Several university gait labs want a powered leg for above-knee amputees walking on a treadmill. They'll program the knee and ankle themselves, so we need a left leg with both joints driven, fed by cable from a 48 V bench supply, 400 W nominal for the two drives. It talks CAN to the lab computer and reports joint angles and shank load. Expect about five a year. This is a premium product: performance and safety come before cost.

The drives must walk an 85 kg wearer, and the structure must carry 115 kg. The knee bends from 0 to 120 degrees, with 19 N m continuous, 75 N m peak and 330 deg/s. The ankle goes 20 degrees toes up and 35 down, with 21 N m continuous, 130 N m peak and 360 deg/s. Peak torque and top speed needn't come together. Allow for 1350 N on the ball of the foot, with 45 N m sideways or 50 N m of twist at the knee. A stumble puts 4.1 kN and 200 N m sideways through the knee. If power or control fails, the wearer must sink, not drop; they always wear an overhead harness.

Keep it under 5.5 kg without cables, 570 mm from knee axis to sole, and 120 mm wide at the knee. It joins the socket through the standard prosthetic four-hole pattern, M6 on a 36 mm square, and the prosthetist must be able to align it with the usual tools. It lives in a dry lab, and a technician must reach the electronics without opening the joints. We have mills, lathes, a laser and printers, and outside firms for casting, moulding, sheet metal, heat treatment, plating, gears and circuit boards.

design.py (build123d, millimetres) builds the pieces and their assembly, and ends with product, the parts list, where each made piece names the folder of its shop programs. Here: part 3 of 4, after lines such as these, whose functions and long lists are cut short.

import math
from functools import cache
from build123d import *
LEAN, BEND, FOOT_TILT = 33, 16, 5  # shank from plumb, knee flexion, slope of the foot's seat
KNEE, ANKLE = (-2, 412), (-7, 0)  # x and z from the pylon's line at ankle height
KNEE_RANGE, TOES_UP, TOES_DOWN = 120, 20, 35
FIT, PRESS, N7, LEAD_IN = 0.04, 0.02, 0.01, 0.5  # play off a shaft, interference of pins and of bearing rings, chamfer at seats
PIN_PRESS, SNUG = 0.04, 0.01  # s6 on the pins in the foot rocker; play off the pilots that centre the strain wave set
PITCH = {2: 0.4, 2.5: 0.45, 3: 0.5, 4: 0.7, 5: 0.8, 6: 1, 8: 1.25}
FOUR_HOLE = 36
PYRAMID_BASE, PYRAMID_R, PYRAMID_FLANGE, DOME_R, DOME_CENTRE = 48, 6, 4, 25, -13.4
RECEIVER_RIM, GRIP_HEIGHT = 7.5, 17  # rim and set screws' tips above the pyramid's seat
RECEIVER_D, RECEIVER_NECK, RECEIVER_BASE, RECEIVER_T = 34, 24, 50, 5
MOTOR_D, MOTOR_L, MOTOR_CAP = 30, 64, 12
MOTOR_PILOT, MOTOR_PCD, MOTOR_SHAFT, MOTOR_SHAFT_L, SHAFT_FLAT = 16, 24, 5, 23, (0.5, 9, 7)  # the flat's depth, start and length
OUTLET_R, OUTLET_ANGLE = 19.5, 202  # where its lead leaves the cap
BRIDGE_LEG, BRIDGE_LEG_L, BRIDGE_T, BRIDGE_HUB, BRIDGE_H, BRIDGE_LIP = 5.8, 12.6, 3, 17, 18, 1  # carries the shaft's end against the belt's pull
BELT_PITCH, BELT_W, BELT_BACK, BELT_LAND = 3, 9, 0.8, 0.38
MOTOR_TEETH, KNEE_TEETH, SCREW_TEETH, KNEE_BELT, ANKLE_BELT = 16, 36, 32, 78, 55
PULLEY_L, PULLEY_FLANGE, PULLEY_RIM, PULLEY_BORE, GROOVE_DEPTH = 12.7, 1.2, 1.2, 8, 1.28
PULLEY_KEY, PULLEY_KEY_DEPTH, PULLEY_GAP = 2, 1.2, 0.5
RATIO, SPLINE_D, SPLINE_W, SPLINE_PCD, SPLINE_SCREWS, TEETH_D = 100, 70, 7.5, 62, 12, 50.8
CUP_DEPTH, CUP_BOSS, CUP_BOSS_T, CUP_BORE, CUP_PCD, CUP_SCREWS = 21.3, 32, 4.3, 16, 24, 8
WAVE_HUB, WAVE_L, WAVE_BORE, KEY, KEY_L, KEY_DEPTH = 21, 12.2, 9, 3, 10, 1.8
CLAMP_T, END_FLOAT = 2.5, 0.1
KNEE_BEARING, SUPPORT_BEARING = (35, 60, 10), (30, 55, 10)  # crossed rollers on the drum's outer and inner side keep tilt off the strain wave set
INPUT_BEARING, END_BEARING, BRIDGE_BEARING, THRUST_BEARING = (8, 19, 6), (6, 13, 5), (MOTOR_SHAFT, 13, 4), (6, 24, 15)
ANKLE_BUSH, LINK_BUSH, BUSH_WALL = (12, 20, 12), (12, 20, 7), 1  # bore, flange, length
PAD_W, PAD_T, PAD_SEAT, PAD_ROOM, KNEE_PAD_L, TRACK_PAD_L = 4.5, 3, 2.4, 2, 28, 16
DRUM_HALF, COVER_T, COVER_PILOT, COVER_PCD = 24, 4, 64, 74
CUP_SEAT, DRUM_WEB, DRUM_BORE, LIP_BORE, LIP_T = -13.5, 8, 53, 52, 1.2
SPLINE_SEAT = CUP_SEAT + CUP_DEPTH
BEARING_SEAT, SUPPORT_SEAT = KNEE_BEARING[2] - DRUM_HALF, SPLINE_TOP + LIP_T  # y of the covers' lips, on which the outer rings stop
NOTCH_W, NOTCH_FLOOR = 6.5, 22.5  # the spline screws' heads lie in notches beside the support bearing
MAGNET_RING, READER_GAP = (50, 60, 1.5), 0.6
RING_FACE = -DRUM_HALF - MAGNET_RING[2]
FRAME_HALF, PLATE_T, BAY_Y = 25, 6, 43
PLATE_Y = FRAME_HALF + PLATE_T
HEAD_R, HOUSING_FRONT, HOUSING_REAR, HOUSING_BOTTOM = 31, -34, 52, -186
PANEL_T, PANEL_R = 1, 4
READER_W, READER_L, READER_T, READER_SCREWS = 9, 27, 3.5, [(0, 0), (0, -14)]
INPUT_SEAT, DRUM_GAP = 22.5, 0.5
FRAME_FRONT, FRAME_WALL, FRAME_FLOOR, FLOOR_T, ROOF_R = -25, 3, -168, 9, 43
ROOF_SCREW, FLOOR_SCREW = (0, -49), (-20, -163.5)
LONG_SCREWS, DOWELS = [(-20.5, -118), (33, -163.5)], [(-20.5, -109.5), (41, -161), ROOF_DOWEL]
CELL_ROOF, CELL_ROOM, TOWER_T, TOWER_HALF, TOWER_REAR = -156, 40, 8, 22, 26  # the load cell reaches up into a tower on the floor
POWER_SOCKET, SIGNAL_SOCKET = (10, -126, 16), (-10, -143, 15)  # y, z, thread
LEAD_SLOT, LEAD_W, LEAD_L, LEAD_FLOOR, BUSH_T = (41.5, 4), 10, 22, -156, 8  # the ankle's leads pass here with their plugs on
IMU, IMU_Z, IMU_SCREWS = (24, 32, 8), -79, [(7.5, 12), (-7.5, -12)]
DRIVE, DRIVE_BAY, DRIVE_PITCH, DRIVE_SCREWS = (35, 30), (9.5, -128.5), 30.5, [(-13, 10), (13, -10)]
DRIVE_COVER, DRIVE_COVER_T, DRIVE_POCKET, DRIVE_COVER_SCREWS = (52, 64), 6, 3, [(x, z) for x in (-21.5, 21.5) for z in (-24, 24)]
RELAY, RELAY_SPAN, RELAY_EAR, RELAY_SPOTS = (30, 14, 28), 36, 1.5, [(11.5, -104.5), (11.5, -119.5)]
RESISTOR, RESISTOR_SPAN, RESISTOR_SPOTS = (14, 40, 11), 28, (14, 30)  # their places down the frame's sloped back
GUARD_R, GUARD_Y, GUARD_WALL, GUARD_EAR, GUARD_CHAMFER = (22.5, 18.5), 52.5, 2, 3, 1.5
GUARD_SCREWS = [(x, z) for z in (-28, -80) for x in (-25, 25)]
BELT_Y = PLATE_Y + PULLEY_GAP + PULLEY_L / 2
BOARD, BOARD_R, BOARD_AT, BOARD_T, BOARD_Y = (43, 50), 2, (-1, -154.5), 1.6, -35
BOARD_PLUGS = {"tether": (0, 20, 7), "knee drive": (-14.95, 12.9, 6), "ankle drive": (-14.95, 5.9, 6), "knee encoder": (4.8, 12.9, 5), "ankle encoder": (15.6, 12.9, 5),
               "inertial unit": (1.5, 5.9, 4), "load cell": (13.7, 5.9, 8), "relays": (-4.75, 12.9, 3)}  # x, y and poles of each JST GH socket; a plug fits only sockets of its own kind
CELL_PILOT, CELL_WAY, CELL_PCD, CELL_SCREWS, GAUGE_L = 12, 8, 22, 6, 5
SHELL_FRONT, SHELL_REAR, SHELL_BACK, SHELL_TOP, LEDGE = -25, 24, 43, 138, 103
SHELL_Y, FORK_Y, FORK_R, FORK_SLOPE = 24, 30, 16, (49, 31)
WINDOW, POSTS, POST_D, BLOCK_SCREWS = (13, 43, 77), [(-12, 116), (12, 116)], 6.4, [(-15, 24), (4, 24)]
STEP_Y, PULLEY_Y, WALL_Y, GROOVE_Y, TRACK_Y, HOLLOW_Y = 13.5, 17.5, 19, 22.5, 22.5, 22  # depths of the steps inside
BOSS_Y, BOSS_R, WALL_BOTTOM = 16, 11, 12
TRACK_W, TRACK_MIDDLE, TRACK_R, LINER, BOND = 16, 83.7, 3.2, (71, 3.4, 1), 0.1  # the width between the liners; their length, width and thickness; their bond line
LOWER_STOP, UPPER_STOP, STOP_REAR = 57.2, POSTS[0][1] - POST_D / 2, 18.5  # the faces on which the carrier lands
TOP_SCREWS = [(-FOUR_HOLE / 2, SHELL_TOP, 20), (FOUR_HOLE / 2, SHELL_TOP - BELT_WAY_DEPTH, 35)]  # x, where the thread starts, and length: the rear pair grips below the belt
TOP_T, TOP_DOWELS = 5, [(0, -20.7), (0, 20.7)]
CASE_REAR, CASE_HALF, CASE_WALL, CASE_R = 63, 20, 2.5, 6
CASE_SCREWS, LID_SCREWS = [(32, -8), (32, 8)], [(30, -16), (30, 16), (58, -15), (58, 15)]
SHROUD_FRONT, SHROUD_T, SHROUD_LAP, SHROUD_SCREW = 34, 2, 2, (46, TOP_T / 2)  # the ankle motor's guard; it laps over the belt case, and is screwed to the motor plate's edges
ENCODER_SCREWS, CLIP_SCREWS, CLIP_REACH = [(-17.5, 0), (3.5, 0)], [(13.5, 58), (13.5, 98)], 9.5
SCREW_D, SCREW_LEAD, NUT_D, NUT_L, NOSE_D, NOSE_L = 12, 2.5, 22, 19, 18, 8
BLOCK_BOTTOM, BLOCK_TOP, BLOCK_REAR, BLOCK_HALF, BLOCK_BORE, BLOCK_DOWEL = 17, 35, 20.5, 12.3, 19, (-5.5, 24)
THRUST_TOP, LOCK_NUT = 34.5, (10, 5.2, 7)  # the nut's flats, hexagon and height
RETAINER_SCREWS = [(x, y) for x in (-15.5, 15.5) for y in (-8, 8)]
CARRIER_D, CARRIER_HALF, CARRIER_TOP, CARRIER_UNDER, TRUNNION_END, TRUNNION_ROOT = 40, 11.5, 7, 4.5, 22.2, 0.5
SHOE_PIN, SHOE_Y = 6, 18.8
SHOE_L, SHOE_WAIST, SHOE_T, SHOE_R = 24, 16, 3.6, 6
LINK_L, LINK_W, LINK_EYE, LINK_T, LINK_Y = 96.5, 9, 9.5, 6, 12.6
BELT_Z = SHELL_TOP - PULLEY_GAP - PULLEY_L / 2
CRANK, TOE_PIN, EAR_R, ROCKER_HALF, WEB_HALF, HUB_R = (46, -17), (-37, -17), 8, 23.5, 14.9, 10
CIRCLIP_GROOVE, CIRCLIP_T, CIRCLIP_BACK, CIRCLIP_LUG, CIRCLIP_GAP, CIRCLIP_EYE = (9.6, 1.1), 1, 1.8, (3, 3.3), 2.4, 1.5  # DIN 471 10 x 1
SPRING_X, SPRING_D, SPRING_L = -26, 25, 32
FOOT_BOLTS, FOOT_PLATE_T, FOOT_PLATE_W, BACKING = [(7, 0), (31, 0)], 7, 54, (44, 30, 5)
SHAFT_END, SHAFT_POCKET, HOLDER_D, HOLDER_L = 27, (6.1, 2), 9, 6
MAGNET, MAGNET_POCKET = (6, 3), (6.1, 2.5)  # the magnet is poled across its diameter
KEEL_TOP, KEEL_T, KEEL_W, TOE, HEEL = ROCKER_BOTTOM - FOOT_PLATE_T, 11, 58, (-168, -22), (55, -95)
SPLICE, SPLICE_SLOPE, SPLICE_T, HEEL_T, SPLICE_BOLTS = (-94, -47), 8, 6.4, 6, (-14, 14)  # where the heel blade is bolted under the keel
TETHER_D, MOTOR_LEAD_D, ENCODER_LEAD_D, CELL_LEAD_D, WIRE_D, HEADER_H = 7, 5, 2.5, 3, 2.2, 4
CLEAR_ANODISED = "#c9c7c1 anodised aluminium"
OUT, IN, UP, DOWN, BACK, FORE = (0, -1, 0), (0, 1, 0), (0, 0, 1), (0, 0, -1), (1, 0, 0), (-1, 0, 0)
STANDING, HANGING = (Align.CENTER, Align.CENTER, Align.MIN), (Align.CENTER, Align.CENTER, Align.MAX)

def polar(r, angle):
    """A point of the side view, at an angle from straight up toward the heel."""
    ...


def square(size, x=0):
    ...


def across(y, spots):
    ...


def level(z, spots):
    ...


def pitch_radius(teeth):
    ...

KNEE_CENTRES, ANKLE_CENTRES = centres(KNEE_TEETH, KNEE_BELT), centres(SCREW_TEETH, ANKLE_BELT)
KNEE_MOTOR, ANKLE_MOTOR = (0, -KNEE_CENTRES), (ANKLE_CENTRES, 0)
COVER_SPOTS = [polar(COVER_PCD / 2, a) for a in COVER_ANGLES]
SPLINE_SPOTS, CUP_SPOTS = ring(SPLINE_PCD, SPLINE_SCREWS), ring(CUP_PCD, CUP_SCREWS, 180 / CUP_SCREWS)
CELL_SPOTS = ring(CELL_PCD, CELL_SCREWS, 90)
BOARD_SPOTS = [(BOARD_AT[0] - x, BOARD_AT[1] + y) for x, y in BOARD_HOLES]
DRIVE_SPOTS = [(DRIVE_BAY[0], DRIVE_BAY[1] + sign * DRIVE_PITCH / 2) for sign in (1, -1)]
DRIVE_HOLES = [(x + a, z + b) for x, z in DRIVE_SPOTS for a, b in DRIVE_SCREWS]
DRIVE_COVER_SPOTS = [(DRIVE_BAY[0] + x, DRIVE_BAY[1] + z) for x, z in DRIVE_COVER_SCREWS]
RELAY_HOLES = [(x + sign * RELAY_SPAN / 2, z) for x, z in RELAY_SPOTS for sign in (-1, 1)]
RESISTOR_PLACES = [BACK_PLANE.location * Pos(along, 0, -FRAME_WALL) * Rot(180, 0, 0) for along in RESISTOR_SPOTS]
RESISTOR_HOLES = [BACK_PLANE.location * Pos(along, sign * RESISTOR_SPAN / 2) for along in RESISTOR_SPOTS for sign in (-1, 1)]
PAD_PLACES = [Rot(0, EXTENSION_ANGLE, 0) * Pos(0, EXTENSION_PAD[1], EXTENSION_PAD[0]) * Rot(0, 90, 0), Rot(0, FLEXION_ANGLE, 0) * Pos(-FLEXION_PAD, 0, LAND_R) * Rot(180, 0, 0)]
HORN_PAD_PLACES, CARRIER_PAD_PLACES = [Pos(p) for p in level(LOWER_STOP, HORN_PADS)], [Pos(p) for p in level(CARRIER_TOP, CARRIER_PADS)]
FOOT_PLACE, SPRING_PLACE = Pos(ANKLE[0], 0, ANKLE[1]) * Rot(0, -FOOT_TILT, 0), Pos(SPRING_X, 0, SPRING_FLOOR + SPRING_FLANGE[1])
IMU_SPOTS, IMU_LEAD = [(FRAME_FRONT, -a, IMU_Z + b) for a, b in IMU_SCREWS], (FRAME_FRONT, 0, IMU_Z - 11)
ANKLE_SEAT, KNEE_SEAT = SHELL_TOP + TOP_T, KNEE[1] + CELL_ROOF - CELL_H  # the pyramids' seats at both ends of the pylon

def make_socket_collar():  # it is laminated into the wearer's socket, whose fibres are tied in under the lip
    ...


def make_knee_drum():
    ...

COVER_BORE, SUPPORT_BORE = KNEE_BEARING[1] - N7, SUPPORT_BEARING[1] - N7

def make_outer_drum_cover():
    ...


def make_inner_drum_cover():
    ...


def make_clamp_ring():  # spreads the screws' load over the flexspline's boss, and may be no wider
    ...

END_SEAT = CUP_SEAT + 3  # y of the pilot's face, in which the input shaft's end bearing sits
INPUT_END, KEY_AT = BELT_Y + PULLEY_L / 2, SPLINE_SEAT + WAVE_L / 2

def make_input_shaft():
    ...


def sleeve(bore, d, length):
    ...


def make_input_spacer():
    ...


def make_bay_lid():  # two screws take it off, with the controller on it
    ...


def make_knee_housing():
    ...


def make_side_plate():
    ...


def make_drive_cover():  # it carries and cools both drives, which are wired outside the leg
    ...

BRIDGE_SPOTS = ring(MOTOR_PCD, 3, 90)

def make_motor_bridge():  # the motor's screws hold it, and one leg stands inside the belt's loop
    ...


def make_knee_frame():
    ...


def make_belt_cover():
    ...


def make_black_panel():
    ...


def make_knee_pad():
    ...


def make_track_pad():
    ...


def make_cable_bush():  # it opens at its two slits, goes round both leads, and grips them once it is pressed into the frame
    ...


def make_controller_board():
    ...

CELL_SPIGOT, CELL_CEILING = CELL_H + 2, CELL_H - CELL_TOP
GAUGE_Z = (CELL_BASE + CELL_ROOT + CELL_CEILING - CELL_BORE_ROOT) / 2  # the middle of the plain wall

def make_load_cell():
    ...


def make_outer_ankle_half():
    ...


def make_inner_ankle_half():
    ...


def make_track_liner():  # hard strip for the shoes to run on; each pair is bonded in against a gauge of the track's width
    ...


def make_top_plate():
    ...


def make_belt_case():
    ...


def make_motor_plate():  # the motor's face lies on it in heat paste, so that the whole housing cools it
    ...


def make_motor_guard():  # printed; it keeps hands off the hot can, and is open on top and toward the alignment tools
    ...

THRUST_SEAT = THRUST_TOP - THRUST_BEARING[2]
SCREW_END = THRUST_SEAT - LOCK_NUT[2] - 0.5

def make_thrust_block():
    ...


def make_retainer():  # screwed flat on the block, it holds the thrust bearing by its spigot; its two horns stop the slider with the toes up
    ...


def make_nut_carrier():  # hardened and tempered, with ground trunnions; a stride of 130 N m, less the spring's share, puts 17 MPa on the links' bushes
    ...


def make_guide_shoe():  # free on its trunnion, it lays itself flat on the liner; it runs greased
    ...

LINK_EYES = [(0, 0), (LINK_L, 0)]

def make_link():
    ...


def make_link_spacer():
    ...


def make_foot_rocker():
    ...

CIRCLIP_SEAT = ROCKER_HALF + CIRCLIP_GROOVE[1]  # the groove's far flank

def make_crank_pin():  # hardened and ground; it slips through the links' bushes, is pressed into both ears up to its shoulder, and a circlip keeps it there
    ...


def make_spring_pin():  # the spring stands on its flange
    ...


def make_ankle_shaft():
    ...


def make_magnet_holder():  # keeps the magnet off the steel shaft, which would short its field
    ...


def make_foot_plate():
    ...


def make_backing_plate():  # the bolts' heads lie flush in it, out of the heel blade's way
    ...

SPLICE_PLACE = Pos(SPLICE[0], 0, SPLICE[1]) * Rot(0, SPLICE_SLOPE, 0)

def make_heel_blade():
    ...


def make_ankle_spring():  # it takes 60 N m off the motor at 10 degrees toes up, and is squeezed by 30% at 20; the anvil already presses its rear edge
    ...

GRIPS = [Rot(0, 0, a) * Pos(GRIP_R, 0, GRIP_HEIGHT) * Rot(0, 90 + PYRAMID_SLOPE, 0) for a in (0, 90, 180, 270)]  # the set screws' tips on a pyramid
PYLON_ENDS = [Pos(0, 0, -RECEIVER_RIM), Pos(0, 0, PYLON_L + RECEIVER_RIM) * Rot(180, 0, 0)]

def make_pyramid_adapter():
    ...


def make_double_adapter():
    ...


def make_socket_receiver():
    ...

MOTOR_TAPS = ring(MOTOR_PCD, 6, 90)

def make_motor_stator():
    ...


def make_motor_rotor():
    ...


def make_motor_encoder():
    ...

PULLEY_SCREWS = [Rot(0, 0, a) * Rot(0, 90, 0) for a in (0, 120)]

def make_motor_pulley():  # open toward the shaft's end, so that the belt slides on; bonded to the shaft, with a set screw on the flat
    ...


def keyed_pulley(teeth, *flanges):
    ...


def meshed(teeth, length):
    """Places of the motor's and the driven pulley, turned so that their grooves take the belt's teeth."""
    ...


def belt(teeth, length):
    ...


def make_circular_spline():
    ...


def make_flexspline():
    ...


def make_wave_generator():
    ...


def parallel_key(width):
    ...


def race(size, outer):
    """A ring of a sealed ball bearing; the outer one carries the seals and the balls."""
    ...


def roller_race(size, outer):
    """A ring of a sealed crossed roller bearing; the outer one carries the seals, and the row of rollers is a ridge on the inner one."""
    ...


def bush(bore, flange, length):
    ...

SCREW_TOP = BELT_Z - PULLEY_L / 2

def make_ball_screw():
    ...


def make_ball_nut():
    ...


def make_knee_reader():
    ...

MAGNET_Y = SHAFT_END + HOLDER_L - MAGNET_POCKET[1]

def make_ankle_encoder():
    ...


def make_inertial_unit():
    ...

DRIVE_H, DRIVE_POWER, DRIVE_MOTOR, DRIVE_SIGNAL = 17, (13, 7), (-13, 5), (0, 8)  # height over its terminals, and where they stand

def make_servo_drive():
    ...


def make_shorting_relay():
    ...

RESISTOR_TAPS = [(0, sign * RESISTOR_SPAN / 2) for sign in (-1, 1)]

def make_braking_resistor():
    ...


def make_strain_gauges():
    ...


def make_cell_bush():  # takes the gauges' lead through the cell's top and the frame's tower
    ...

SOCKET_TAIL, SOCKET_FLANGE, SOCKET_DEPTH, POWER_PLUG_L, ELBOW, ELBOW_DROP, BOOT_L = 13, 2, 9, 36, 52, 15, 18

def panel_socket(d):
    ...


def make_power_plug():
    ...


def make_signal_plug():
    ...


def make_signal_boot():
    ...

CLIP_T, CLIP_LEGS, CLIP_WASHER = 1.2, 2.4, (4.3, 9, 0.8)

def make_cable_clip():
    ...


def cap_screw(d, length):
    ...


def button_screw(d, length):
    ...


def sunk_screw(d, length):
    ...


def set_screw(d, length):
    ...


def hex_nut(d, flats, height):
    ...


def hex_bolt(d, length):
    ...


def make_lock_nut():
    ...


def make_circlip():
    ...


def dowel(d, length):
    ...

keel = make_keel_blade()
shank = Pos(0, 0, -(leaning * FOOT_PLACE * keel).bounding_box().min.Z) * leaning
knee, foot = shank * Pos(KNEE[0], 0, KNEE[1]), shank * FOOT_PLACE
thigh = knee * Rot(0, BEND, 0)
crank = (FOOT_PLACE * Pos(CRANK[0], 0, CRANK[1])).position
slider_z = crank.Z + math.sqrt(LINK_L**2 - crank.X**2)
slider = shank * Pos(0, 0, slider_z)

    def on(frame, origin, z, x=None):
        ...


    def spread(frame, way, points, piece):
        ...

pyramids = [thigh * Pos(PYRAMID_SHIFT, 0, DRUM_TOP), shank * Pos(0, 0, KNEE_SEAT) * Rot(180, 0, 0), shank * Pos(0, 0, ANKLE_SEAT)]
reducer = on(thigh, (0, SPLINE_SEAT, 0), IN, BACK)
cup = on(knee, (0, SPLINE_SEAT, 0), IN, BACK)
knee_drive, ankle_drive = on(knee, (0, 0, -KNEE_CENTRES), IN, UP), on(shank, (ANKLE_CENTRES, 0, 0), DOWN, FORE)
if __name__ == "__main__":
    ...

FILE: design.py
    knee_small, knee_large = (knee_drive * place for place in meshed(KNEE_TEETH, KNEE_BELT))
    ankle_small, ankle_large = (ankle_drive * place for place in meshed(SCREW_TEETH, ANKLE_BELT))
    motors = [knee_drive * Pos(0, 0, FRAME_HALF), ankle_drive * Pos(0, 0, -ANKLE_SEAT) * Rot(0, 0, 240)]
    rotors = [knee_small * Pos(0, 0, FRAME_HALF), ankle_small * Pos(0, 0, -ANKLE_SEAT)]
    bridges = [knee_drive * Pos(0, 0, PLATE_Y), ankle_drive * Pos(0, 0, -SHELL_TOP)]
    pulleys = [knee_small * Pos(0, 0, BELT_Y), ankle_small * Pos(0, 0, -BELT_Z), knee_large * Pos(0, 0, BELT_Y), ankle_large * Pos(0, 0, -BELT_Z)]
    key_floor = PULLEY_BORE / 2 - PULLEY_KEY_DEPTH
    pulley_grips = [*[place * PULLEY_SCREWS[0] * Pos(0, 0, MOTOR_SHAFT / 2 - SHAFT_FLAT[0]) for place in pulleys[:2]],
                    *[place * grip * Pos(0, 0, r) for place in pulleys[2:] for grip, r in zip(PULLEY_SCREWS, (key_floor + PULLEY_KEY, PULLEY_BORE / 2))]]
    bolt_grip, pylon_grips = pyramids[2] * GRIPS[0], [*[place * grip for place in pyramids[1:] for grip in GRIPS[1:]], pyramids[1] * GRIPS[0]]
    screw = ankle_large * Rot(180, 0, 0)
    knee_bearing, support_bearing = on(knee, (0, BEARING_SEAT, 0), OUT), on(knee, (0, SUPPORT_SEAT, 0), IN)
    end_bearings = [on(knee, (0, END_SEAT, 0), OUT), shank * Pos(0, 0, SHELL_TOP)]
    input_bearing = on(knee, (0, INPUT_SEAT, 0), IN)
    bridge_bearings = [place * Pos(0, 0, BRIDGE_LEG_L) for place in bridges]
    thrust_bearing = shank * Pos(0, 0, THRUST_SEAT)
    links = [on(slider, (0, sign * (LINK_Y + LINK_T), 0), (0, -sign, 0), (crank.X, 0, crank.Z - slider_z)) for sign in (-1, 1)]
    sockets = [on(knee, (HOUSING_REAR, y, z), BACK, DOWN) for y, z, _ in (POWER_SOCKET, SIGNAL_SOCKET)]
    boot = sockets[1] * Pos(ELBOW_DROP, 0, ELBOW) * Rot(0, 90, 0)
    drives = [on(knee, (x, PLATE_Y + DRIVE_POCKET, z), OUT, BACK) for x, z in DRIVE_SPOTS]
    resistors = [knee * place for place in RESISTOR_PLACES]
    board = on(knee, (BOARD_AT[0], BOARD_Y, BOARD_AT[1]), IN, FORE)
    cell = shank * Pos(0, 0, KNEE_SEAT)
    pads = [knee * place * Pos(0, 0, -PAD_SEAT) for place in PAD_PLACES]
    track_pads = [frame * place * Pos(0, 0, -PAD_SEAT) for frame, places in ((slider, CARRIER_PAD_PLACES), (shank, HORN_PAD_PLACES)) for place in places]
    liners = [on(shank, (x * TRACK_W / 2, y * (TRACK_Y - LINER[1] / 2), TRACK_MIDDLE), (x, 0, 0), UP) for y in (-1, 1) for x in (-1, 1)]
    pyramid, stator, rotor, cap = make_pyramid_adapter(), make_motor_stator(), make_motor_rotor(), make_motor_encoder()
    small_pulley, bridge, link, shoe, link_bush = make_motor_pulley(), make_motor_bridge(), make_link(), make_guide_shoe(), bush(*LINK_BUSH)
    knee_pad, track_pad, liner, servo_drive, relay, clip = make_knee_pad(), make_track_pad(), make_track_liner(), make_servo_drive(), make_shorting_relay(), make_cable_clip()
    resistor = make_braking_resistor()

    assembly = Compound(children=[
        thigh * make_knee_drum(),  # Knee drum-1
        thigh * make_outer_drum_cover(),  # Outer drum cover-1
        thigh * make_inner_drum_cover(),  # Inner drum cover-1
        *spread(thigh, OUT, across(-DRUM_HALF, COVER_SPOTS), sunk_screw(3, 10)),  # Cover screw
        *spread(thigh, IN, across(NOTCH_FLOOR, SPLINE_SPOTS), cap_screw(3, 20)),  # Spline screw
        on(thigh, (0, RING_FACE, 0), IN) * sleeve(*MAGNET_RING),  # Encoder ring-1
        reducer * make_circular_spline(),  # Circular spline-1
        knee_bearing * roller_race(KNEE_BEARING, True),  # Knee bearing outer-1
        knee_bearing * roller_race(KNEE_BEARING, False),  # Knee bearing inner-1
        support_bearing * roller_race(SUPPORT_BEARING, True),  # Knee support bearing outer-1
        support_bearing * roller_race(SUPPORT_BEARING, False),  # Knee support bearing inner-1
        *[place * pyramid for place in pyramids],  # Pyramid adapter
        *[s for place in pyramids[:2] for s in spread(place, UP, level(PYRAMID_FLANGE, square(FOUR_HOLE)), button_screw(6, 12))],  # Pyramid screw
        *spread(pyramids[2], UP, level(PYRAMID_FLANGE, square(FOUR_HOLE)[1:3]), button_screw(6, TOP_SCREWS[0][2])),  # Top plate screw
        *spread(pyramids[2], UP, level(PYRAMID_FLANGE, square(FOUR_HOLE)[::3]), button_screw(6, TOP_SCREWS[1][2])),  # Long top plate screw
        pyramids[0] * make_socket_receiver(),  # Socket receiver-1
        pyramids[0] * Pos(0, 0, RECEIVER_NECK) * make_socket_collar(),  # Socket collar-1
        *spread(pyramids[0], DOWN, level(RECEIVER_NECK, square(FOUR_HOLE)), sunk_screw(6, 16)),  # Collar screw
        *[pyramids[0] * grip * Pos(0, 0, 10) * set_screw(8, 10) for grip in GRIPS],  # Receiver set screw
        pyramids[2] * Pos(0, 0, RECEIVER_RIM) * make_double_adapter(),  # Double adapter-1
        *[place * Pos(0, 0, 10) * set_screw(8, 10) for place in pylon_grips],  # Pylon set screw
        bolt_grip * Pos(0, 0, 16) * hex_bolt(8, 16),  # Pylon bolt-1
        knee * make_knee_housing(),  # Knee housing-1
        knee * make_bay_lid(),  # Bay lid-1
        knee * make_side_plate(),  # Side plate-1
        knee * make_knee_frame(),  # Knee frame-1
        knee * make_belt_cover(),  # Belt cover-1
        on(knee, (BOARD_AT[0], PANEL_T - BAY_Y, BOARD_AT[1]), OUT, BACK) * make_black_panel(),  # Black panel-1
        *[s for sign in (-1, 1) for s in spread(knee, (0, sign, 0), across(sign * (FRAME_HALF - 6), DOWELS), dowel(4, 10))],  # Frame dowel
        *spread(knee, OUT, across(-PLATE_Y, [ROOF_SCREW]), sunk_screw(4, 12)),  # Roof screw
        *spread(knee, IN, across(PLATE_Y - 4, LONG_SCREWS), cap_screw(4, 60)),  # Housing screw
        *spread(knee, IN, across(PLATE_Y - 4, [ROOF_SCREW, FLOOR_SCREW]), cap_screw(4, 10)),  # Side plate screw
        *spread(knee, IN, across(PLATE_Y + GUARD_EAR, GUARD_SCREWS), cap_screw(3, 8)),  # Belt cover screw
        *[place * knee_pad for place in pads],  # Knee pad
        cup * make_flexspline(),  # Flexspline-1
        cup * Pos(0, 0, CUP_BOSS_T - CUP_DEPTH) * make_clamp_ring(),  # Clamp ring-1
        *spread(knee, IN, across(CUP_SEAT + CUP_BOSS_T + CLAMP_T, CUP_SPOTS), cap_screw(5, 14)),  # Flexspline screw
        knee_large * Pos(0, 0, SPLINE_SEAT) * make_wave_generator(),  # Wave generator-1
        knee_large * make_input_shaft(),  # Input shaft-1
        on(knee_large, (WAVE_BORE / 2 - KEY_DEPTH, 0, KEY_AT), BACK, UP) * parallel_key(KEY),  # Key-1
        knee_large * Pos(0, 0, SPLINE_SEAT + WAVE_L) * make_input_spacer(),  # Input spacer-1
        input_bearing * race(INPUT_BEARING, True),  # Input bearing outer-1
        input_bearing * race(INPUT_BEARING, False),  # Input bearing inner-1
        *[place * race(END_BEARING, True) for place in end_bearings],  # End bearing outer
        *[place * race(END_BEARING, False) for place in end_bearings],  # End bearing inner
        *[place * stator for place in motors],  # Motor stator
        *[place * cap for place in motors],  # Motor encoder
        *[place * rotor for place in rotors],  # Motor rotor
        *[place * bridge for place in bridges],  # Motor bridge
        *[place * race(BRIDGE_BEARING, True) for place in bridge_bearings],  # Bridge bearing outer
        *[place * race(BRIDGE_BEARING, False) for place in bridge_bearings],  # Bridge bearing inner
        *[s for place in bridges for s in spread(place, UP, level(BRIDGE_LEG_L + BRIDGE_T, BRIDGE_SPOTS), cap_screw(3, 25))],  # Motor screw
        *[place * small_pulley for place in pulleys[:2]],  # Motor pulley
        pulleys[2] * keyed_pulley(KNEE_TEETH, -1, 1),  # Knee pulley-1
        pulleys[3] * keyed_pulley(SCREW_TEETH, 1),  # Screw pulley-1
        *[on(place, (key_floor, 0, 0), BACK, UP) * parallel_key(PULLEY_KEY) for place in pulleys[2:]],  # Pulley key
        *[place * Pos(0, 0, 4) * set_screw(3, 4) for place in pulley_grips],  # Pulley set screw
        knee_drive * Pos(0, 0, BELT_Y) * belt(KNEE_TEETH, KNEE_BELT),  # Knee belt-1
        ankle_drive * Pos(0, 0, -BELT_Z) * belt(SCREW_TEETH, ANKLE_BELT),  # Ankle belt-1
        on(knee, (0, READER_T - PLATE_Y, 0), OUT, BACK) * make_knee_reader(),  # Encoder reader-1
        *spread(knee, OUT, across(2 - PLATE_Y, READER_SCREWS), cap_screw(2, 5)),  # Encoder screw
        *spread(shank, IN, across(FORK_Y + 2, ENCODER_SCREWS), cap_screw(2, 5)),  # Encoder screw
        board * make_controller_board(),  # Controller board-1
        *spread(knee, OUT, across(3 - BAY_Y, BOARD_SPOTS[:2]), cap_screw(3, 12)),  # Lid screw
        *spread(knee, IN, across(BOARD_Y + BOARD_T, BOARD_SPOTS[2:]), cap_screw(3, 5)),  # Board screw
        *[place * servo_drive for place in drives],  # Servo drive
        on(knee, (DRIVE_BAY[0], PLATE_Y, DRIVE_BAY[1]), IN, BACK) * make_drive_cover(),  # Drive cover-1
        *spread(knee, IN, across(PLATE_Y + DRIVE_COVER_T, DRIVE_HOLES), sunk_screw(3, 6)),  # Drive screw
        *spread(knee, IN, across(PLATE_Y + DRIVE_COVER_T, DRIVE_COVER_SPOTS), sunk_screw(3, 12)),  # Drive cover screw
        *[on(knee, point, IN, BACK) * relay for point in across(-FRAME_HALF, RELAY_SPOTS)],  # Shorting relay
        *spread(knee, IN, across(RELAY_EAR - FRAME_HALF, RELAY_HOLES), cap_screw(2.5, 5)),  # Relay screw
        *[place * resistor for place in resistors],  # Braking resistor
        *[knee * place * sunk_screw(3, 8) for place in RESISTOR_HOLES],  # Resistor screw
        on(knee, (FRAME_FRONT, 0, IMU_Z), FORE, OUT) * make_inertial_unit(),  # Inertial unit-1
        *spread(knee * Pos(3 - IMU[2], 0, 0), FORE, IMU_SPOTS, cap_screw(2.5, 8)),  # Inertial unit screw
        sockets[0] * panel_socket(POWER_SOCKET[2]),  # Power socket-1
        sockets[0] * Pos(0, 0, -FRAME_WALL - 3) * hex_nut(POWER_SOCKET[2], 19, 3),  # Power socket nut-1
        sockets[0] * make_power_plug(),  # Power plug-1
        sockets[1] * panel_socket(SIGNAL_SOCKET[2]),  # Signal socket-1
        sockets[1] * Pos(0, 0, -FRAME_WALL - 3) * Rot(0, 0, 30) * hex_nut(SIGNAL_SOCKET[2], 17, 3),  # Signal socket nut-1
        sockets[1] * make_signal_plug(),  # Signal plug-1
        boot * make_signal_boot(),  # Signal plug boot-1
        knee * Pos(*LEAD_SLOT, LEAD_FLOOR - BUSH_T) * make_cable_bush(),  # Cable bush-1
        cell * make_load_cell(),  # Load cell-1
        cell * Pos(0, 0, GAUGE_Z - GAUGE_L / 2) * make_strain_gauges(),  # Strain gauges-1
        cell * Pos(0, 0, CELL_CEILING) * make_cell_bush(),  # Cell bush-1
        *spread(cell, DOWN, level(CELL_CEILING, CELL_SPOTS), cap_screw(5, 14)),  # Load cell screw
        shank * make_outer_ankle_half(),  # Outer ankle half-1
        shank * make_inner_ankle_half(),  # Inner ankle half-1
        *spread(shank, OUT, across(-SHELL_Y, POSTS), sunk_screw(3, 30)),  # Post screw
        *[s for sign in (-1, 1) for s in spread(shank, (0, sign, 0), across(sign * FORK_Y, BLOCK_SCREWS), sunk_screw(4, 14))],  # Block screw
        *[s for sign in (-1, 1) for s in spread(shank, (0, sign, 0), across(sign * (GROOVE_Y - 6), [BLOCK_DOWEL]), dowel(4, 10))],  # Block dowel
        *[on(shank, (ANKLE[0], sign * BOSS_Y, ANKLE[1]), (0, -sign, 0)) * bush(*ANKLE_BUSH) for sign in (-1, 1)],  # Ankle bush
        *[place * liner for place in liners],  # Track liner
        shank * Pos(0, 0, SHELL_TOP) * make_top_plate(),  # Top plate-1
        *spread(shank, UP, level(SHELL_TOP - 6, TOP_DOWELS), dowel(3, 10)),  # Top dowel
        shank * Pos(0, 0, LEDGE) * make_belt_case(),  # Belt case-1
        *spread(shank, UP, level(LEDGE + CASE_WALL, CASE_SCREWS), cap_screw(4, 10)),  # Belt case screw
        shank * Pos(0, 0, SHELL_TOP) * make_motor_plate(),  # Motor plate-1
        *spread(shank, UP, level(ANKLE_SEAT, LID_SCREWS), cap_screw(3, 10)),  # Motor plate screw
        shank * Pos(0, 0, SHELL_TOP) * make_motor_guard(),  # Motor guard-1
        *[s for sign in (-1, 1) for s in spread(shank * Pos(0, 0, SHELL_TOP), (0, sign, 0), across(sign * (CASE_HALF + SHROUD_T), [SHROUD_SCREW]), cap_screw(2.5, 8))],  # Motor guard screw
        shank * make_thrust_block(),  # Thrust block-1
        thrust_bearing * race(THRUST_BEARING, True),  # Thrust bearing outer-1
        thrust_bearing * race(THRUST_BEARING, False),  # Thrust bearing inner-1
        shank * make_retainer(),  # Retainer-1
        *spread(shank, DOWN, level(BLOCK_BOTTOM + 3, RETAINER_SCREWS), cap_screw(3, 25)),  # Retainer screw
        screw * make_ball_screw(),  # Ball screw-1
        screw * Pos(0, 0, THRUST_SEAT) * Rot(180, 0, 0) * make_lock_nut(),  # Lock nut-1
        slider * Pos(0, 0, -CARRIER_UNDER) * make_ball_nut(),  # Ball nut-1
        slider * make_nut_carrier(),  # Nut carrier-1
        *[place * track_pad for place in track_pads],  # Track pad
        *[on(slider, (0, sign * (SHOE_Y + SHOE_T), 0), (0, -sign, 0), BACK) * shoe for sign in (-1, 1)],  # Guide shoe
        *[place * link for place in links],  # Link
        *[place * Pos(x, y, LINK_T) * link_bush for place in links for x, y in LINK_EYES],  # Link bush
        on(shank, (ANKLE[0], FORK_Y, ANKLE[1]), IN, BACK) * make_ankle_encoder(),  # Ankle encoder-1
        *[on(shank, point, IN, BACK) * clip for point in across(SHELL_Y, CLIP_SCREWS)],  # Cable clip
        *spread(shank, IN, across(SHELL_Y + CLIP_LEGS, CLIP_SCREWS), sleeve(*CLIP_WASHER)),  # Clip washer
        *spread(shank, IN, across(SHELL_Y + CLIP_LEGS + CLIP_WASHER[2], CLIP_SCREWS), button_screw(4, 8)),  # Clip screw
        foot * make_foot_rocker(),  # Foot rocker-1
        on(foot, (0, 0, 0), IN) * make_ankle_shaft(),  # Ankle shaft-1
        on(foot, (0, SHAFT_END, 0), IN) * make_magnet_holder(),  # Magnet holder-1
        on(foot, (0, MAGNET_Y, 0), IN) * Cylinder(MAGNET[0] / 2, MAGNET[1], align=STANDING),  # Magnet-1
        on(foot, (CRANK[0], 0, CRANK[1]), IN) * make_crank_pin(),  # Crank pin-1
        on(foot, (CRANK[0], CIRCLIP_SEAT - CIRCLIP_T, CRANK[1]), IN, FORE) * make_circlip(),  # Crank circlip-1
        on(foot, (CRANK[0], -CARRIER_HALF, CRANK[1]), IN) * make_link_spacer(),  # Link spacer-1
        on(foot, (TOE_PIN[0], -22.5, TOE_PIN[1]), IN) * dowel(6, 45),  # Toe pin-1
        foot * SPRING_PLACE * make_spring_pin(),  # Spring pin-1
        foot * SPRING_PLACE * make_ankle_spring(),  # Ankle spring-1
        foot * Pos(0, 0, KEEL_TOP) * make_foot_plate(),  # Foot plate-1
        foot * keel,  # Keel blade-1
        foot * make_heel_blade(),  # Heel blade-1
        on(foot, (0, 0, KEEL_TOP - KEEL_T), DOWN, BACK) * make_backing_plate(),  # Backing plate-1
        *spread(foot, DOWN, level(KEEL_TOP - KEEL_T - BACKING[2], FOOT_BOLTS), sunk_screw(8, 35)),  # Foot bolt
        *[foot * SPLICE_PLACE * Pos(0, y) * sleeve(6.4, 12, 1.6) for y in SPLICE_BOLTS],  # Heel washer
        *[foot * SPLICE_PLACE * Pos(0, y, 1.6) * button_screw(6, 14) for y in SPLICE_BOLTS],  # Heel bolt
    ])

    def at(frame, *point):
        return [round(v, 3) for v in (frame * Pos(*point)).position]

    def way(frame, direction):
        return [round(v, 5) for v in (Location((0, 0, 0), frame.orientation) * Pos(Vector(direction).normalized())).position]

    def made(name, material="aluminium 7075-T6", finish=CLEAR_ANODISED, **more):
        return {name: {"folder": name.lower().replace(" ", "_"), "material": material, "finish": finish, **more}}

    def bought(name, what, material, finish, grams, **more):
        return {name: {"bought": what, "material": material, "finish": finish, "grams": grams, **more}}

    def standard(size, *names, finish="stainless steel"):
        return {name: {"bought": size, "finish": finish} for name in names}

    def thread(d, start, end, male=False, pitch=None):
        return {"male": male, "d": d, "pitch": pitch or PITCH[d], "from": list(start), "to": list(end)}

    def radial(d, places, start, end):
        return [thread(d, at(place, 0, 0, start), at(place, 0, 0, end)) for place in places]

    def wheel(name, teeth, flanges, bore, screws, grams):
        return bought(name, f"timing pulley HTD 3M without hub, {flanges}, {teeth} teeth, {BELT_W} mm belt, bore {bore}", "aluminium 6061", "aluminium", grams,
                      threads=radial(3, screws, bore / 2, pitch_radius(teeth) - BELT_LAND))

    def loop(name, teeth, grams):
        return bought(name, f"timing belt round-tooth 3 mm, {BELT_W} wide, endless, {teeth * BELT_PITCH} long, {teeth} teeth", "rubber", "black rubber", grams, flexible=True)

    motor = "brushless motor 30 x 64, four-pole, 48 V 200 W, with Hall sensors, encoder and winding thermistor"
    gear = f"strain wave reducer, cup component set 20 with M5 output holes, {RATIO} to 1, 40 N m"
    ball_screw = f"ball screw {SCREW_D} x {SCREW_LEAD} with nose nut of five circuits, ends machined, 5.6 kN, 11 kN static"
    big_bearing = "sealed crossed roller bearing 35 x 60 x 10, one-piece rings, static 9.13 kN, tilting 213 N m"
    small_bearing = "sealed crossed roller bearing 30 x 55 x 10, one-piece rings, static 8.36 kN, tilting 176 N m"
    screw_bearing = "sealed double-row axial angular contact ball bearing 6 x 24 x 15, 60 degrees, 6.9 kN"
    elbow = "push-pull elbow plug with bend relief, 6 poles, 60 V 5 A"
    pieces = {
        **made("Socket collar", finish="#2f6fd0 anodised aluminium"), **made("Knee drum"), **made("Outer drum cover"), **made("Inner drum cover"),
        **made("Knee housing"), **made("Bay lid"), **made("Side plate"), **made("Knee frame"), **made("Belt cover"), **made("Black panel", "acrylic", "black plastic"),
        **made("Clamp ring", "stainless steel 303", "stainless steel"), **made("Input shaft", "alloy steel 42CrMo4", "blackened steel"), **made("Input spacer", "stainless steel 303", "stainless steel"),
        **made("Knee pad", "rubber NBR", "black rubber"), **made("Track pad", "rubber NBR", "black rubber"), **made("Cable bush", "rubber NBR", "black rubber"),
        **made("Controller board", "FR4", "green plastic"), **made("Load cell"), **made("Drive cover"), **made("Motor bridge"), **made("Magnet holder"),
        **made("Outer ankle half"), **made("Inner ankle half"), **made("Top plate"), **made("Belt case", finish="#9a9894 anodised aluminium"), **made("Motor plate"), **made("Motor guard", "PA6", "black plastic"),
        **made("Thrust block"), **made("Retainer"), **made("Guide shoe", "phosphor bronze", "bronze"), **made("Track liner", "stainless spring steel 301", "stainless steel"), **made("Link"), **made("Link spacer"),
        **made("Nut carrier", "alloy steel 42CrMo4", "blackened steel"), **made("Foot rocker"), **made("Ankle shaft", "stainless steel 420", "ground steel"),
        **made("Crank pin", "stainless steel 420", "ground steel"), **made("Spring pin", "stainless steel 303", "stainless steel"), **made("Foot plate"), **made("Backing plate"),
        **bought("Pyramid adapter", "prosthetic four-hole pyramid adapter, 125 kg", "titanium", "#b4b2ae titanium", 55),
        **bought("Socket receiver", "prosthetic four-hole pyramid receiver, 125 kg", "aluminium 7075", "aluminium", 52, threads=radial(8, GRIPS, 3.5, 9)),
        **bought("Double adapter", "prosthetic double receiver adapter, 125 kg", "aluminium 7075", "polished aluminium", 85, threads=radial(8, [end * grip for end in PYLON_ENDS for grip in GRIPS], 3.5, 10)),
        **bought("Keel blade", "carbon prosthetic foot, size 26, keel with split toe, 115 kg", "carbon fibre and epoxy", "#3b3c3e plastic", 140),
        **bought("Heel blade", "carbon prosthetic foot, size 26, heel with threaded inserts, 115 kg", "carbon fibre and epoxy", "#3b3c3e plastic", 75,
                 threads=radial(6, [SPLICE_PLACE * Pos(0, y) for y in SPLICE_BOLTS], -SPLICE_T, -SPLICE_T - HEEL_T)),
        **bought("Ankle spring", f"polyurethane spring {SPRING_D} x {SPRING_L}, 90 Shore A, 460 N/mm", "polyurethane rubber", "#5a3a24 rubber", 15),
        **bought("Motor stator", motor, "steel", "#c8c8c8 stainless steel", 270, threads=[thread(3, (x, y, 0), (x, y, -5)) for x, y in MOTOR_TAPS]),
        **bought("Motor rotor", motor, "steel", "bright steel", 15), **bought("Motor encoder", motor, "PBT", "black plastic", 15),
        **bought("Circular spline", gear, "cast iron", "grey steel", 130), **bought("Flexspline", gear, "alloy steel", "bright steel", 56), **bought("Wave generator", gear, "bearing steel", "bright steel", 84),
        **bought("Ball screw", ball_screw, "bearing steel", "bright steel", 83,
                 threads=[thread(SCREW_D, (0, 0, THRUST_TOP), (0, 0, SCREW_TOP), True, SCREW_LEAD), thread(THRUST_BEARING[0], (0, 0, SCREW_END), (0, 0, THRUST_SEAT + 1.5), True)]),
        **bought("Ball nut", ball_screw, "bearing steel", "grey steel", 46,
                 threads=[thread(SCREW_D, (0, 0, -NUT_L), (0, 0, NOSE_L), False, SCREW_LEAD), thread(NOSE_D, (0, 0, 0), (0, 0, NOSE_L), True, 1)]),
        **wheel("Motor pulley", MOTOR_TEETH, "one flange", MOTOR_SHAFT, PULLEY_SCREWS[:1], 4), **wheel("Knee pulley", KNEE_TEETH, "two flanges", PULLEY_BORE, PULLEY_SCREWS, 27),
        **wheel("Screw pulley", SCREW_TEETH, "one flange", PULLEY_BORE, PULLEY_SCREWS, 19),
        **loop("Knee belt", KNEE_BELT, 4.5), **loop("Ankle belt", ANKLE_BELT, 3.2),
        **bought("Knee bearing outer", big_bearing, "bearing steel", "ground steel", 76), **bought("Knee bearing inner", big_bearing, "bearing steel", "ground steel", 54),
        **bought("Knee support bearing outer", small_bearing, "bearing steel", "ground steel", 71), **bought("Knee support bearing inner", small_bearing, "bearing steel", "ground steel", 49),
        **bought("Thrust bearing outer", screw_bearing, "bearing steel", "ground steel", 22), **bought("Thrust bearing inner", screw_bearing, "bearing steel", "ground steel", 8),
        **standard("BEARING 695", "Bridge bearing outer", "Bridge bearing inner", finish="ground steel"),
        **standard("BEARING 698", "Input bearing outer", "Input bearing inner", finish="ground steel"), **standard("BEARING 686", "End bearing outer", "End bearing inner", finish="ground steel"),
        **bought("Ankle bush", "flanged composite bush 12 x 14 x 12, flange 20", "mild steel strip with sintered bronze and PTFE lining", "tin-plated steel", 4.9),
        **bought("Link bush", "flanged composite bush 12 x 14 x 7, flange 20", "mild steel strip with sintered bronze and PTFE lining", "tin-plated steel", 3.4),
        **bought("Key", "parallel key DIN6885 A 3 x 3 x 10, steel C45", "steel C45", "bright steel", 0.7),
        **bought("Pulley key", "parallel key DIN6885 A 2 x 2 x 10, steel C45", "steel C45", "bright steel", 0.3),
        **bought("Crank circlip", "shaft circlip DIN 471 10 x 1, groove 9.6 x 1.1", "spring steel", "blackened spring steel", 0.4),
        **bought("Encoder ring", "magnetic encoder ring 50 x 60, axial, absolute", "ferrite on steel", "#303030 plastic", 8),
        **bought("Encoder reader", "magnetic encoder reader, absolute 18 bit, 5 V 0.1 A, 3.3 V SPI", "PBT", "black plastic", 3),
        **bought("Ankle encoder", "on-axis magnetic encoder, absolute 14 bit, 5 V 20 mA, 3.3 V SPI", "PBT", "black plastic", 3), **standard("MAGNET 6x3", "Magnet", finish="nickel"),
        **bought("Inertial unit", "inertial sensor, six axes, cased, 5 V 50 mA", "ABS", "#3a2c26 plastic", 9),
        **bought("Strain gauges", "foil strain gauges, two full bridges of 350 ohm for thrust and bending, 3.3 V", "polyimide", "#b8742c plastic", 0.3),
        **bought("Cell bush", f"slit rubber cable bush {CELL_LEAD_D} x {CELL_WAY}", "rubber NBR", "black rubber", 0.9),
        **bought("Servo drive", "miniature servo drive, 55 V, 17.6 A, 35 A peak, CAN, torque-off and motor temperature inputs, ready output", "aluminium", "#2a2a2a plastic", 22,
                 threads=[thread(3, (x, y, 0), (x, y, 5)) for x, y in DRIVE_SCREWS]),
        **bought("Shorting relay", "flange-mounted relay, two break contacts 30 A, making 60 A, with a linked auxiliary make contact, coil 24 V 0.9 W", "PBT", "black plastic", 26),
        **bought("Braking resistor", "aluminium-housed braking resistor, 3 x 0.47 ohm in star, 500 J a stop", "aluminium", "#b89a4a anodised aluminium", 13,
                 threads=[thread(3, (x, y, 0), (x, y, 6)) for x, y in RESISTOR_TAPS]),
        **bought("Power socket", "push-pull panel socket M16, 4 poles, 60 V 25 A", "brass", "black chrome", 12, threads=[thread(POWER_SOCKET[2], (0, 0, 0), (0, 0, -9), True, 1)]),
        **bought("Power socket nut", "panel nut M16 x 1", "brass", "nickel", 3, threads=[thread(POWER_SOCKET[2], (0, 0, 0), (0, 0, 3), False, 1)]),
        **bought("Power plug", "push-pull cable plug, 4 poles, 60 V 25 A", "PA6", "black plastic", 16),
        **bought("Signal socket", "push-pull panel socket M15, 6 poles, 60 V 5 A", "brass", "chrome", 11, threads=[thread(SIGNAL_SOCKET[2], (0, 0, 0), (0, 0, -9), True, 1)]),
        **bought("Signal socket nut", "panel nut M15 x 1", "brass", "nickel", 2, threads=[thread(SIGNAL_SOCKET[2], (0, 0, 0), (0, 0, 3), False, 1)]),
        **bought("Signal plug", elbow, "brass", "chrome", 32), **bought("Signal plug boot", elbow, "TPE", "black rubber", 1.5),
        **bought("Cable clip", "nylon P-clip 3 mm, 10 wide, M4, black", "pa6", "black plastic", 0.5, flexible=True),
        **standard("ISO4762 M2x5", "Encoder screw"), **standard("ISO4762 M2.5x5", "Relay screw"), **standard("ISO4762 M2.5x8", "Inertial unit screw", "Motor guard screw"), **standard("ISO4762 M3x5", "Board screw"),
        **standard("ISO4762 M3x8", "Belt cover screw"), **standard("ISO4762 M3x10", "Motor plate screw"), **standard("ISO4762 M3x12", "Lid screw", finish="blackened steel"),
        **standard("ISO4762 M3x20", "Spline screw", finish="blackened steel"), **standard("ISO4762 M3x25", "Motor screw", "Retainer screw"), **standard("ISO4762 M4x10", "Side plate screw", "Belt case screw"),
        **standard("ISO4762 M5x14", "Flexspline screw", "Load cell screw", finish="blackened steel"), **standard("ISO4762 M4x60", "Housing screw"), **standard("ISO4017 M8x16", "Pylon bolt"),
        **standard("ISO7380 M4x8", "Clip screw"), **standard("ISO7380 M6x12", "Pyramid screw"), **standard("ISO7380 M6x14", "Heel bolt"), **standard("ISO7380 M6x20", "Top plate screw"),
        **standard("ISO7380 M6x35", "Long top plate screw"), **standard("ISO10642 M3x12", "Drive cover screw"),
        **standard("ISO10642 M3x6", "Drive screw"), **standard("ISO10642 M3x8", "Resistor screw"), **standard("ISO10642 M3x10", "Cover screw", finish="blackened steel"),
        **standard("ISO10642 M3x30", "Post screw"), **standard("ISO10642 M4x12", "Roof screw"), **standard("ISO10642 M4x14", "Block screw"),
        **standard("ISO10642 M6x16", "Collar screw"), **standard("ISO10642 M8x35", "Foot bolt"),
        **standard("ISO4026 M3x4", "Pulley set screw", finish="blackened steel"), **standard("ISO4026 M8x10", "Receiver set screw", "Pylon set screw", finish="blackened steel"),
        **standard("ISO2338 3x10", "Top dowel"), **standard("ISO2338 4x10", "Frame dowel", "Block dowel"), **standard("ISO2338 6x45", "Toe pin"),
        **standard("ISO7040 M6", "Lock nut"), **standard("ISO7089 M4", "Clip washer"), **standard("ISO7089 M6", "Heel washer"),
    }
    counts = {"Cover screw": len(COVER_SPOTS), "Spline screw": SPLINE_SCREWS, "Flexspline screw": CUP_SCREWS, "Load cell screw": CELL_SCREWS, "Pyramid adapter": 3, "Pyramid screw": 8,
              "Pylon set screw": len(pylon_grips), "Frame dowel": 2 * len(DOWELS), **dict.fromkeys(("Pulley set screw", "Motor screw"), 6),
              **dict.fromkeys(("Resistor screw", "Collar screw", "Receiver set screw", "Belt cover screw", "Encoder screw", "Drive screw", "Drive cover screw", "Relay screw",
                               "Block screw", "Motor plate screw", "Retainer screw", "Link bush", "Track pad", "Track liner"), 4),
              **dict.fromkeys(("End bearing outer", "End bearing inner", "Bridge bearing outer", "Bridge bearing inner", "Housing screw", "Side plate screw",
                               "Knee pad", "Motor stator", "Motor encoder", "Motor rotor", "Motor pulley", "Motor bridge", "Pulley key", "Lid screw", "Board screw", "Servo drive", "Shorting relay",
                               "Inertial unit screw", "Motor guard screw", "Braking resistor", "Post screw", "Ankle bush", "Top dowel", "Block dowel", "Belt case screw", "Guide shoe", "Link", "Cable clip", "Clip screw",
                               "Clip washer", "Top plate screw", "Long top plate screw", "Foot bolt", "Heel washer", "Heel bolt"), 2)}

    def copies(*names):
        """A piece's name stands for all its copies, and "Name-2-4" for the second to the fourth."""
        runs = [(name, *map(int, numbers or (1, counts.get(name, 1)))) for name, *numbers in (text.split("-") for text in names)]
        return [f"{name}-{k}" for name, *numbers in runs for k in range(numbers[0], numbers[-1] + 1)]

    def put(frame, direction, travel, *names):
        return {"put": [c for name in names for c in ([name] if name[0] == "@" else copies(name))], "from": way(frame, direction), "travel": travel}

    def group(name, first, *steps):
        return {"group": name, "steps": [{"put": copies(*first.split(", "))}, *steps]}

    def set_screws(name, places, first=1, last=None):
        return [put(places[k - 1], UP, 14, f"{name}-{k}") for k in range(first, (last or len(places)) + 1)]

    def motor_steps(k, travel, belt_step):
        """A motor's shaft goes through its plate, and gets pulley, belt, bearing and bridge."""
        face = rotors[k - 1]
        return [put(face, DOWN, travel, f"Motor stator-{k}", f"Motor rotor-{k}", f"Motor encoder-{k}"), put(face, UP, 25, f"Motor pulley-{k}"), *set_screws("Pulley set screw", pulley_grips, k, k), belt_step,
                put(face, UP, 8, f"Bridge bearing outer-{k}", f"Bridge bearing inner-{k}"), put(face, UP, 22, f"Motor bridge-{k}"), put(face, UP, 30, f"Motor screw-{3 * k - 2}-{3 * k}")]

    def joined(how, *pairs):
        return [[*pair, how] for first, second in pairs for pair in zip(copies(first), copies(second) * len(copies(first)))]

    def hinge(name, parent, child, frame, point, axis, **more):
        return {"name": name, "type": "hinge", "on": parent, "moves": child, "at": at(frame, *point), "axis": way(frame, axis), **more}

    def held(size, d, y, **more):
        """A round face about the knee's axis, and the band that it is held to."""
        return {"at": [d / 2, y, 0], "size": size, **more}

    def cable(d, finish, *runs):
        """Runs are a body, a frame, and points of that frame with their directions."""
        return {"d": d, "finish": finish, "through": [[body, at(frame, *p), way(frame, direction)] for body, frame, *points in runs for p, direction in points]}

    def lead(d, finish, *points):
        return cable(d, finish, ("shank", knee, *points))

    def header(name):
        """The end of a lead that comes over the load cell's tower to its socket on the board."""
        x, z = BOARD_AT[0] - BOARD_PLUGS[name][0], BOARD_AT[1] + BOARD_PLUGS[name][1]
        rise = max(CELL_ROOF + TOWER_T + 4 - z, 0)
        return ((x, 3 - TOWER_HALF, z + rise), (0, -10, -rise)), ((x, BOARD_Y + BOARD_T + HEADER_H, z), OUT)

    def terminal(k, spot, dx=0, dz=0):
        return DRIVE_SPOTS[k][0] + spot[0] + dx, PLATE_Y + DRIVE_POCKET - DRIVE_H, DRIVE_SPOTS[k][1] + spot[1] + dz

    def relay_tag(k, dx, dz=0):
        return RELAY_SPOTS[k][0] + dx, RELAY[2] - FRAME_HALF, RELAY_SPOTS[k][1] + dz

    def power_wire(k, y, z, pole, finish):
        x, _, end = point = terminal(k, DRIVE_POWER, dz=pole)
        return lead(WIRE_D, finish, ((tail, y, z + pole), FORE), ((x + 6, 8 + pole, (z + pole + end) / 2), (-8, 0, end - z)), (point, IN))

    def brake_wires(k):
        """Two phases reach the star of resistors through the relay's contacts, and the third directly."""
        tags = [("shank", resistors[k], ((0, y, RESISTOR[2]), UP)) for y in (-6, -9, -12)]
        return [*[lead(WIRE_D, "blue rubber", (terminal(k, DRIVE_MOTOR, dz=-5 + 2.5 * j), OUT), (relay_tag(k, -11, dz), OUT)) for j, dz in enumerate((-3, 3))],
                *[cable(WIRE_D, "blue rubber", tag, ("shank", knee, ((22 - 3 * j, 10 + j, RELAY_SPOTS[k][1] + 9), (-1, 0, -2)), (relay_tag(k, 4 - 4 * j), OUT))) for j, tag in enumerate(tags[:2])],
                cable(WIRE_D, "blue rubber", tags[2], ("shank", knee, ((8, 10, terminal(k, DRIVE_MOTOR)[2] + 7), (-2, 0, -1)), (terminal(k, DRIVE_MOTOR), IN)))]

    moving = {
        "thigh": copies("Knee drum", "Outer drum cover", "Inner drum cover", "Cover screw", "Spline screw", "Encoder ring", "Circular spline", "Knee bearing outer", "Knee support bearing outer",
                        "Pyramid adapter-1", "Pyramid screw-1-4", "Socket receiver", "Socket collar", "Collar screw", "Receiver set screw"),
        "knee input": copies("Input shaft", "Wave generator", "Key", "Input spacer", "Input bearing inner", "End bearing inner-1", "Knee pulley", "Pulley key-1", "Pulley set screw-3-4"),
        "knee rotor": copies("Motor rotor-1", "Motor pulley-1", "Pulley set screw-1", "Bridge bearing inner-1"),
        "foot": copies("Foot rocker", "Ankle shaft", "Magnet holder", "Magnet", "Crank pin", "Crank circlip", "Link spacer", "Toe pin", "Spring pin", "Ankle spring", "Foot plate", "Keel blade",
                       "Heel blade", "Backing plate", "Foot bolt", "Heel washer", "Heel bolt"),
        "outer link": copies("Link-1", "Link bush-1-2"), "inner link": copies("Link-2", "Link bush-3-4"),
        "slider": copies("Ball nut", "Nut carrier", "Track pad-1-2", "Guide shoe"),
        "screw": copies("Ball screw", "Lock nut", "Thrust bearing inner", "End bearing inner-2", "Screw pulley", "Pulley key-2", "Pulley set screw-5-6"),
        "ankle rotor": copies("Motor rotor-2", "Motor pulley-2", "Pulley set screw-2", "Bridge bearing inner-2"),
    }
    bodies = {"thigh": moving["thigh"], "shank": [c for c in copies(*pieces) if not any(c in body for body in moving.values())], **moving}
    knee_outlet, ankle_outlet = polar(OUTLET_R, OUTLET_ANGLE), (motors[1] * Rot(0, 0, OUTLET_ANGLE) * Pos(OUTLET_R, 0, 2 - MOTOR_L - MOTOR_CAP))
    tail, clip_x, clip_y = HOUSING_REAR - SOCKET_TAIL, CLIP_SCREWS[0][0] + CLIP_REACH, SHELL_Y + 1.5 + CLIP_T

    product = {
        "name": "Tethered powered knee and ankle prosthesis",
        "yearly": 5,
        "pieces": pieces,
        "bodies": bodies,
        "joins": [  # every screw, and the ball nut's nose, also gets medium thread locker; wrapped bushes come 0.05 over their seats and are drawn at size
            *joined("press", ("Knee bearing outer", "Outer drum cover"), ("Knee support bearing outer", "Inner drum cover"),  # both with retaining compound, as their seats ease when warm
                    ("End bearing outer-1", "Knee housing"), ("End bearing outer-2", "Top plate"), ("Input bearing outer", "Side plate"),
                    ("Frame dowel", "Knee frame"), ("Top dowel-1", "Outer ankle half"), ("Top dowel-2", "Inner ankle half"), ("Ankle bush-1", "Outer ankle half"), ("Ankle bush-2", "Inner ankle half"),
                    ("Link bush-1-2", "Link-1"), ("Link bush-3-4", "Link-2"), ("Ankle shaft", "Foot rocker"), ("Crank pin", "Foot rocker"), ("Toe pin", "Foot rocker"), ("Spring pin", "Foot rocker"),
                    ("Block dowel", "Thrust block"), ("Cable bush", "Knee frame"), ("Cell bush", "Load cell")),
            *joined("glue", ("Black panel", "Bay lid"), ("Encoder ring", "Outer drum cover"), ("Knee pad", "Knee frame"), ("Strain gauges", "Load cell"), ("Magnet holder", "Ankle shaft"), ("Magnet", "Magnet holder"),
                    ("Track pad-1-2", "Nut carrier"), ("Track pad-3-4", "Retainer"), ("Track liner-1-2", "Outer ankle half"), ("Track liner-3-4", "Inner ankle half"), ("Ankle spring", "Spring pin"),
                    ("Motor pulley-1", "Motor rotor-1"), ("Motor pulley-2", "Motor rotor-2")),
            # medium-strength retaining compound keeps these rings from creeping under the belt's pull; each slides on up to a feeler gauge laid on the pulley
            *joined("glue", ("Bridge bearing inner-1", "Motor rotor-1"), ("Bridge bearing inner-2", "Motor rotor-2")),
            *joined("snap", ("Power plug", "Power socket"), ("Signal plug", "Signal socket"), ("Crank circlip", "Crank pin")),
        ],
        "tolerances": {  # the strain wave set runs true within 0.03; js on the sizes as drawn gives M6 seats and h6 or h7 pilots
            "Knee drum": {"datums": [[SPLINE_D / 2 - 1, SPLINE_SEAT, 0], [SPLINE_D / 2, SUPPORT_SEAT, 0]],
                          "features": [held("H6", SPLINE_D, SUPPORT_SEAT), held("H6", COVER_PILOT, BEARING_SEAT, position=0.02)]},
            "Outer drum cover": {"features": [held("js6", COVER_PILOT - SNUG, BEARING_SEAT - 1), held("js6", COVER_BORE, BEARING_SEAT - 1, position=0.02)]},
            "Inner drum cover": {"features": [held("js6", SPLINE_D - SNUG, SUPPORT_SEAT + 1), held("js6", SUPPORT_BORE, SUPPORT_SEAT + 1, position=0.02)]},
            "Knee housing": {"features": [held("js7", KNEE_BEARING[0] - SNUG, BEARING_SEAT - 1), held("js7", CUP_BORE - SNUG, CUP_SEAT + 1), held("js6", END_BEARING[1] - N7, END_SEAT - 1)]},
            "Side plate": {"features": [held("js7", SUPPORT_BEARING[0] - SNUG, SUPPORT_SEAT + 1), held("js6", INPUT_BEARING[1] - N7, INPUT_SEAT + 1)]},
            "Knee frame": {"features": [{"at": list(p), "position": 0.02} for sign in (-1, 1) for p in across(sign * (FRAME_HALF - 2), DOWELS)]},
            "Top plate": {"features": [{"at": [0, 0, TOP_T / 2], "size": "js6"}]},
        },
        "joints": [
            hinge("knee", "thigh", "shank", knee, (0, 0, 0), OUT, range=[-BEND, KNEE_RANGE - BEND]),
            hinge("knee input", "shank", "knee input", knee, (0, 0, 0), OUT),
            hinge("knee rotor", "shank", "knee rotor", knee, (0, 0, -KNEE_CENTRES), OUT),
            hinge("ankle", "shank", "foot", foot, (0, 0, 0), OUT, range=[-TOES_UP, TOES_DOWN]),
            *[hinge(name, "foot", name, foot, (CRANK[0], sign * LINK_Y, CRANK[1]), OUT) for name, sign in (("outer link", -1), ("inner link", 1))],
            {"name": "slider", "type": "slide", "on": "shank", "moves": "slider", "at": at(slider, 0, 0, 0), "axis": way(shank, UP),
             "range": [round(LOWER_STOP + PAD_T - PAD_SEAT + CARRIER_UNDER - slider_z, 2), round(UPPER_STOP - PAD_T + PAD_SEAT - CARRIER_TOP - slider_z, 2)]},
            hinge("screw", "shank", "screw", shank, (0, 0, BLOCK_TOP), UP),
            hinge("ankle rotor", "shank", "ankle rotor", shank, (*ANKLE_MOTOR, ANKLE_SEAT), UP),
        ],
        "loops": [{"between": [name, "slider"], "at": at(slider, 0, sign * LINK_Y, 0), "axis": list(OUT)} for name, sign in (("outer link", -1), ("inner link", 1))],
        "couples": [
            {"follows": "knee input", "drive": "knee", "ratio": -(RATIO + 1), "between": ["Wave generator-1", "Circular spline-1"], "unit": True},
            {"follows": "knee rotor", "drive": "knee input", "between": ["Motor pulley-1", "Knee pulley-1"], "belt": "Knee belt-1"},
            {"follows": "screw", "drive": "slider", "ratio": -360 / SCREW_LEAD, "between": ["Ball screw-1", "Ball nut-1"], "unit": True},
            {"follows": "ankle rotor", "drive": "screw", "between": ["Motor pulley-2", "Screw pulley-1"], "belt": "Ankle belt-1"},
        ],
        # The motor gives 0.12 N m for good, 0.97 at 35 A, and 16,500 rpm. Knee: 227 to 1 at 70%. Ankle: 150 to 269 to 1 at 85%, 208 at 0; with the toes up the spring adds to it.
        # The rated torques hold for a motor in free air. Of a stride that peaks at 130 N m the spring leaves the ankle's motor 30 N m RMS: 6.2 A and 14 W, which warm it by about 50 K on its housing.
        # Each drive reads its motor's thermistor. At 110 C the bench stops the treadmill, with full torque left; at 140 C the drive drops its ready line, and the relays damp both joints.
        "drives": [{"joint": "knee", "by": ["Motor stator-1", "Motor rotor-1"], "rated": 19, "peak": 75, "speed": 330, "brake": False},
                   {"joint": "ankle", "by": ["Motor stator-2", "Motor rotor-2"], "rated": 21, "peak": 130, "speed": 360, "brake": False}],
        "bends": [["Ankle spring-1", "Thrust block-1"]],
        # 48 V, 18 A peak a drive: bench supply with shunt regulator and contactor > a slow 15 A fuse for each pair > power tether > black plug > two wires of 1.5 mm2 to each servo drive
        #   > its motor (phases at 35 A peak, Hall sensors, encoder, thermistor)
        # 24 V, 0.5 A: bench supply > signal tether > elbow plug > fuse on the controller board > logic of both drives, through their signal leads
        # 5 V, 0.4 A: step-down converter on the board > knee reader, ankle encoder and inertial unit, each on its own lead
        # 3.3 V, 0.1 A: regulator on the board > microcontroller, CAN transceiver, 24-bit bridge converter and strain gauges
        # Stop, 24 V, 0.1 A: latching button on the bench, which also opens the contactor > signal tether > a switch on the board that is closed only while the microcontroller runs and both drives
        #   have their 48 V and no fault > both relays' coils, and through both auxiliary contacts > both drives' torque-off inputs. So the drives are off before the break contacts close,
        #   and a welded contact keeps them off. Button, reset, mains failure, pulled plug or blown fuse: each motor is closed on its star of resistors, with 28 A at the joints' top speeds,
        #   and the knee yields at 100 deg/s under 75 N m. No brakes or fans.
        # The leads to the board and to the drives are 60 mm longer than drawn, so that lid and drive cover can be laid aside
        "cables": [
            cable(TETHER_D, "black rubber", ("shank", sockets[0], ((0, 0, POWER_PLUG_L), UP)), ("shank", shank, ((106, 10, 273), (1, 0, -1)), ((128, 10, 238), (0.3, 0, -1))),
                  ("thigh", shank, ((140, 10, 46), (0.1, 0, -1)), ((210, 10, -190), (0.45, 0, -1)))),
            cable(TETHER_D, "black rubber", ("shank", boot, ((0, 0, BOOT_L), UP)),
                  ("thigh", shank, ((94, -10, -7), (0.1, 0, -1)), ((187, -10, -222), (0.9, 0, -1)))),
            *[power_wire(k, y, z, pole, finish) for k, (y, z) in enumerate(((12, -123.6), (8, -128.4))) for finish, pole in (("red rubber", 1.2), ("black rubber", -1.2))],
            lead(MOTOR_LEAD_D, "black rubber", ((knee_outlet[0], FRAME_HALF - MOTOR_L - 3, knee_outlet[1] - KNEE_CENTRES), IN), ((knee_outlet[0], -5, knee_outlet[1] - KNEE_CENTRES), IN),
                 (terminal(0, DRIVE_MOTOR, dz=4.5), IN)),
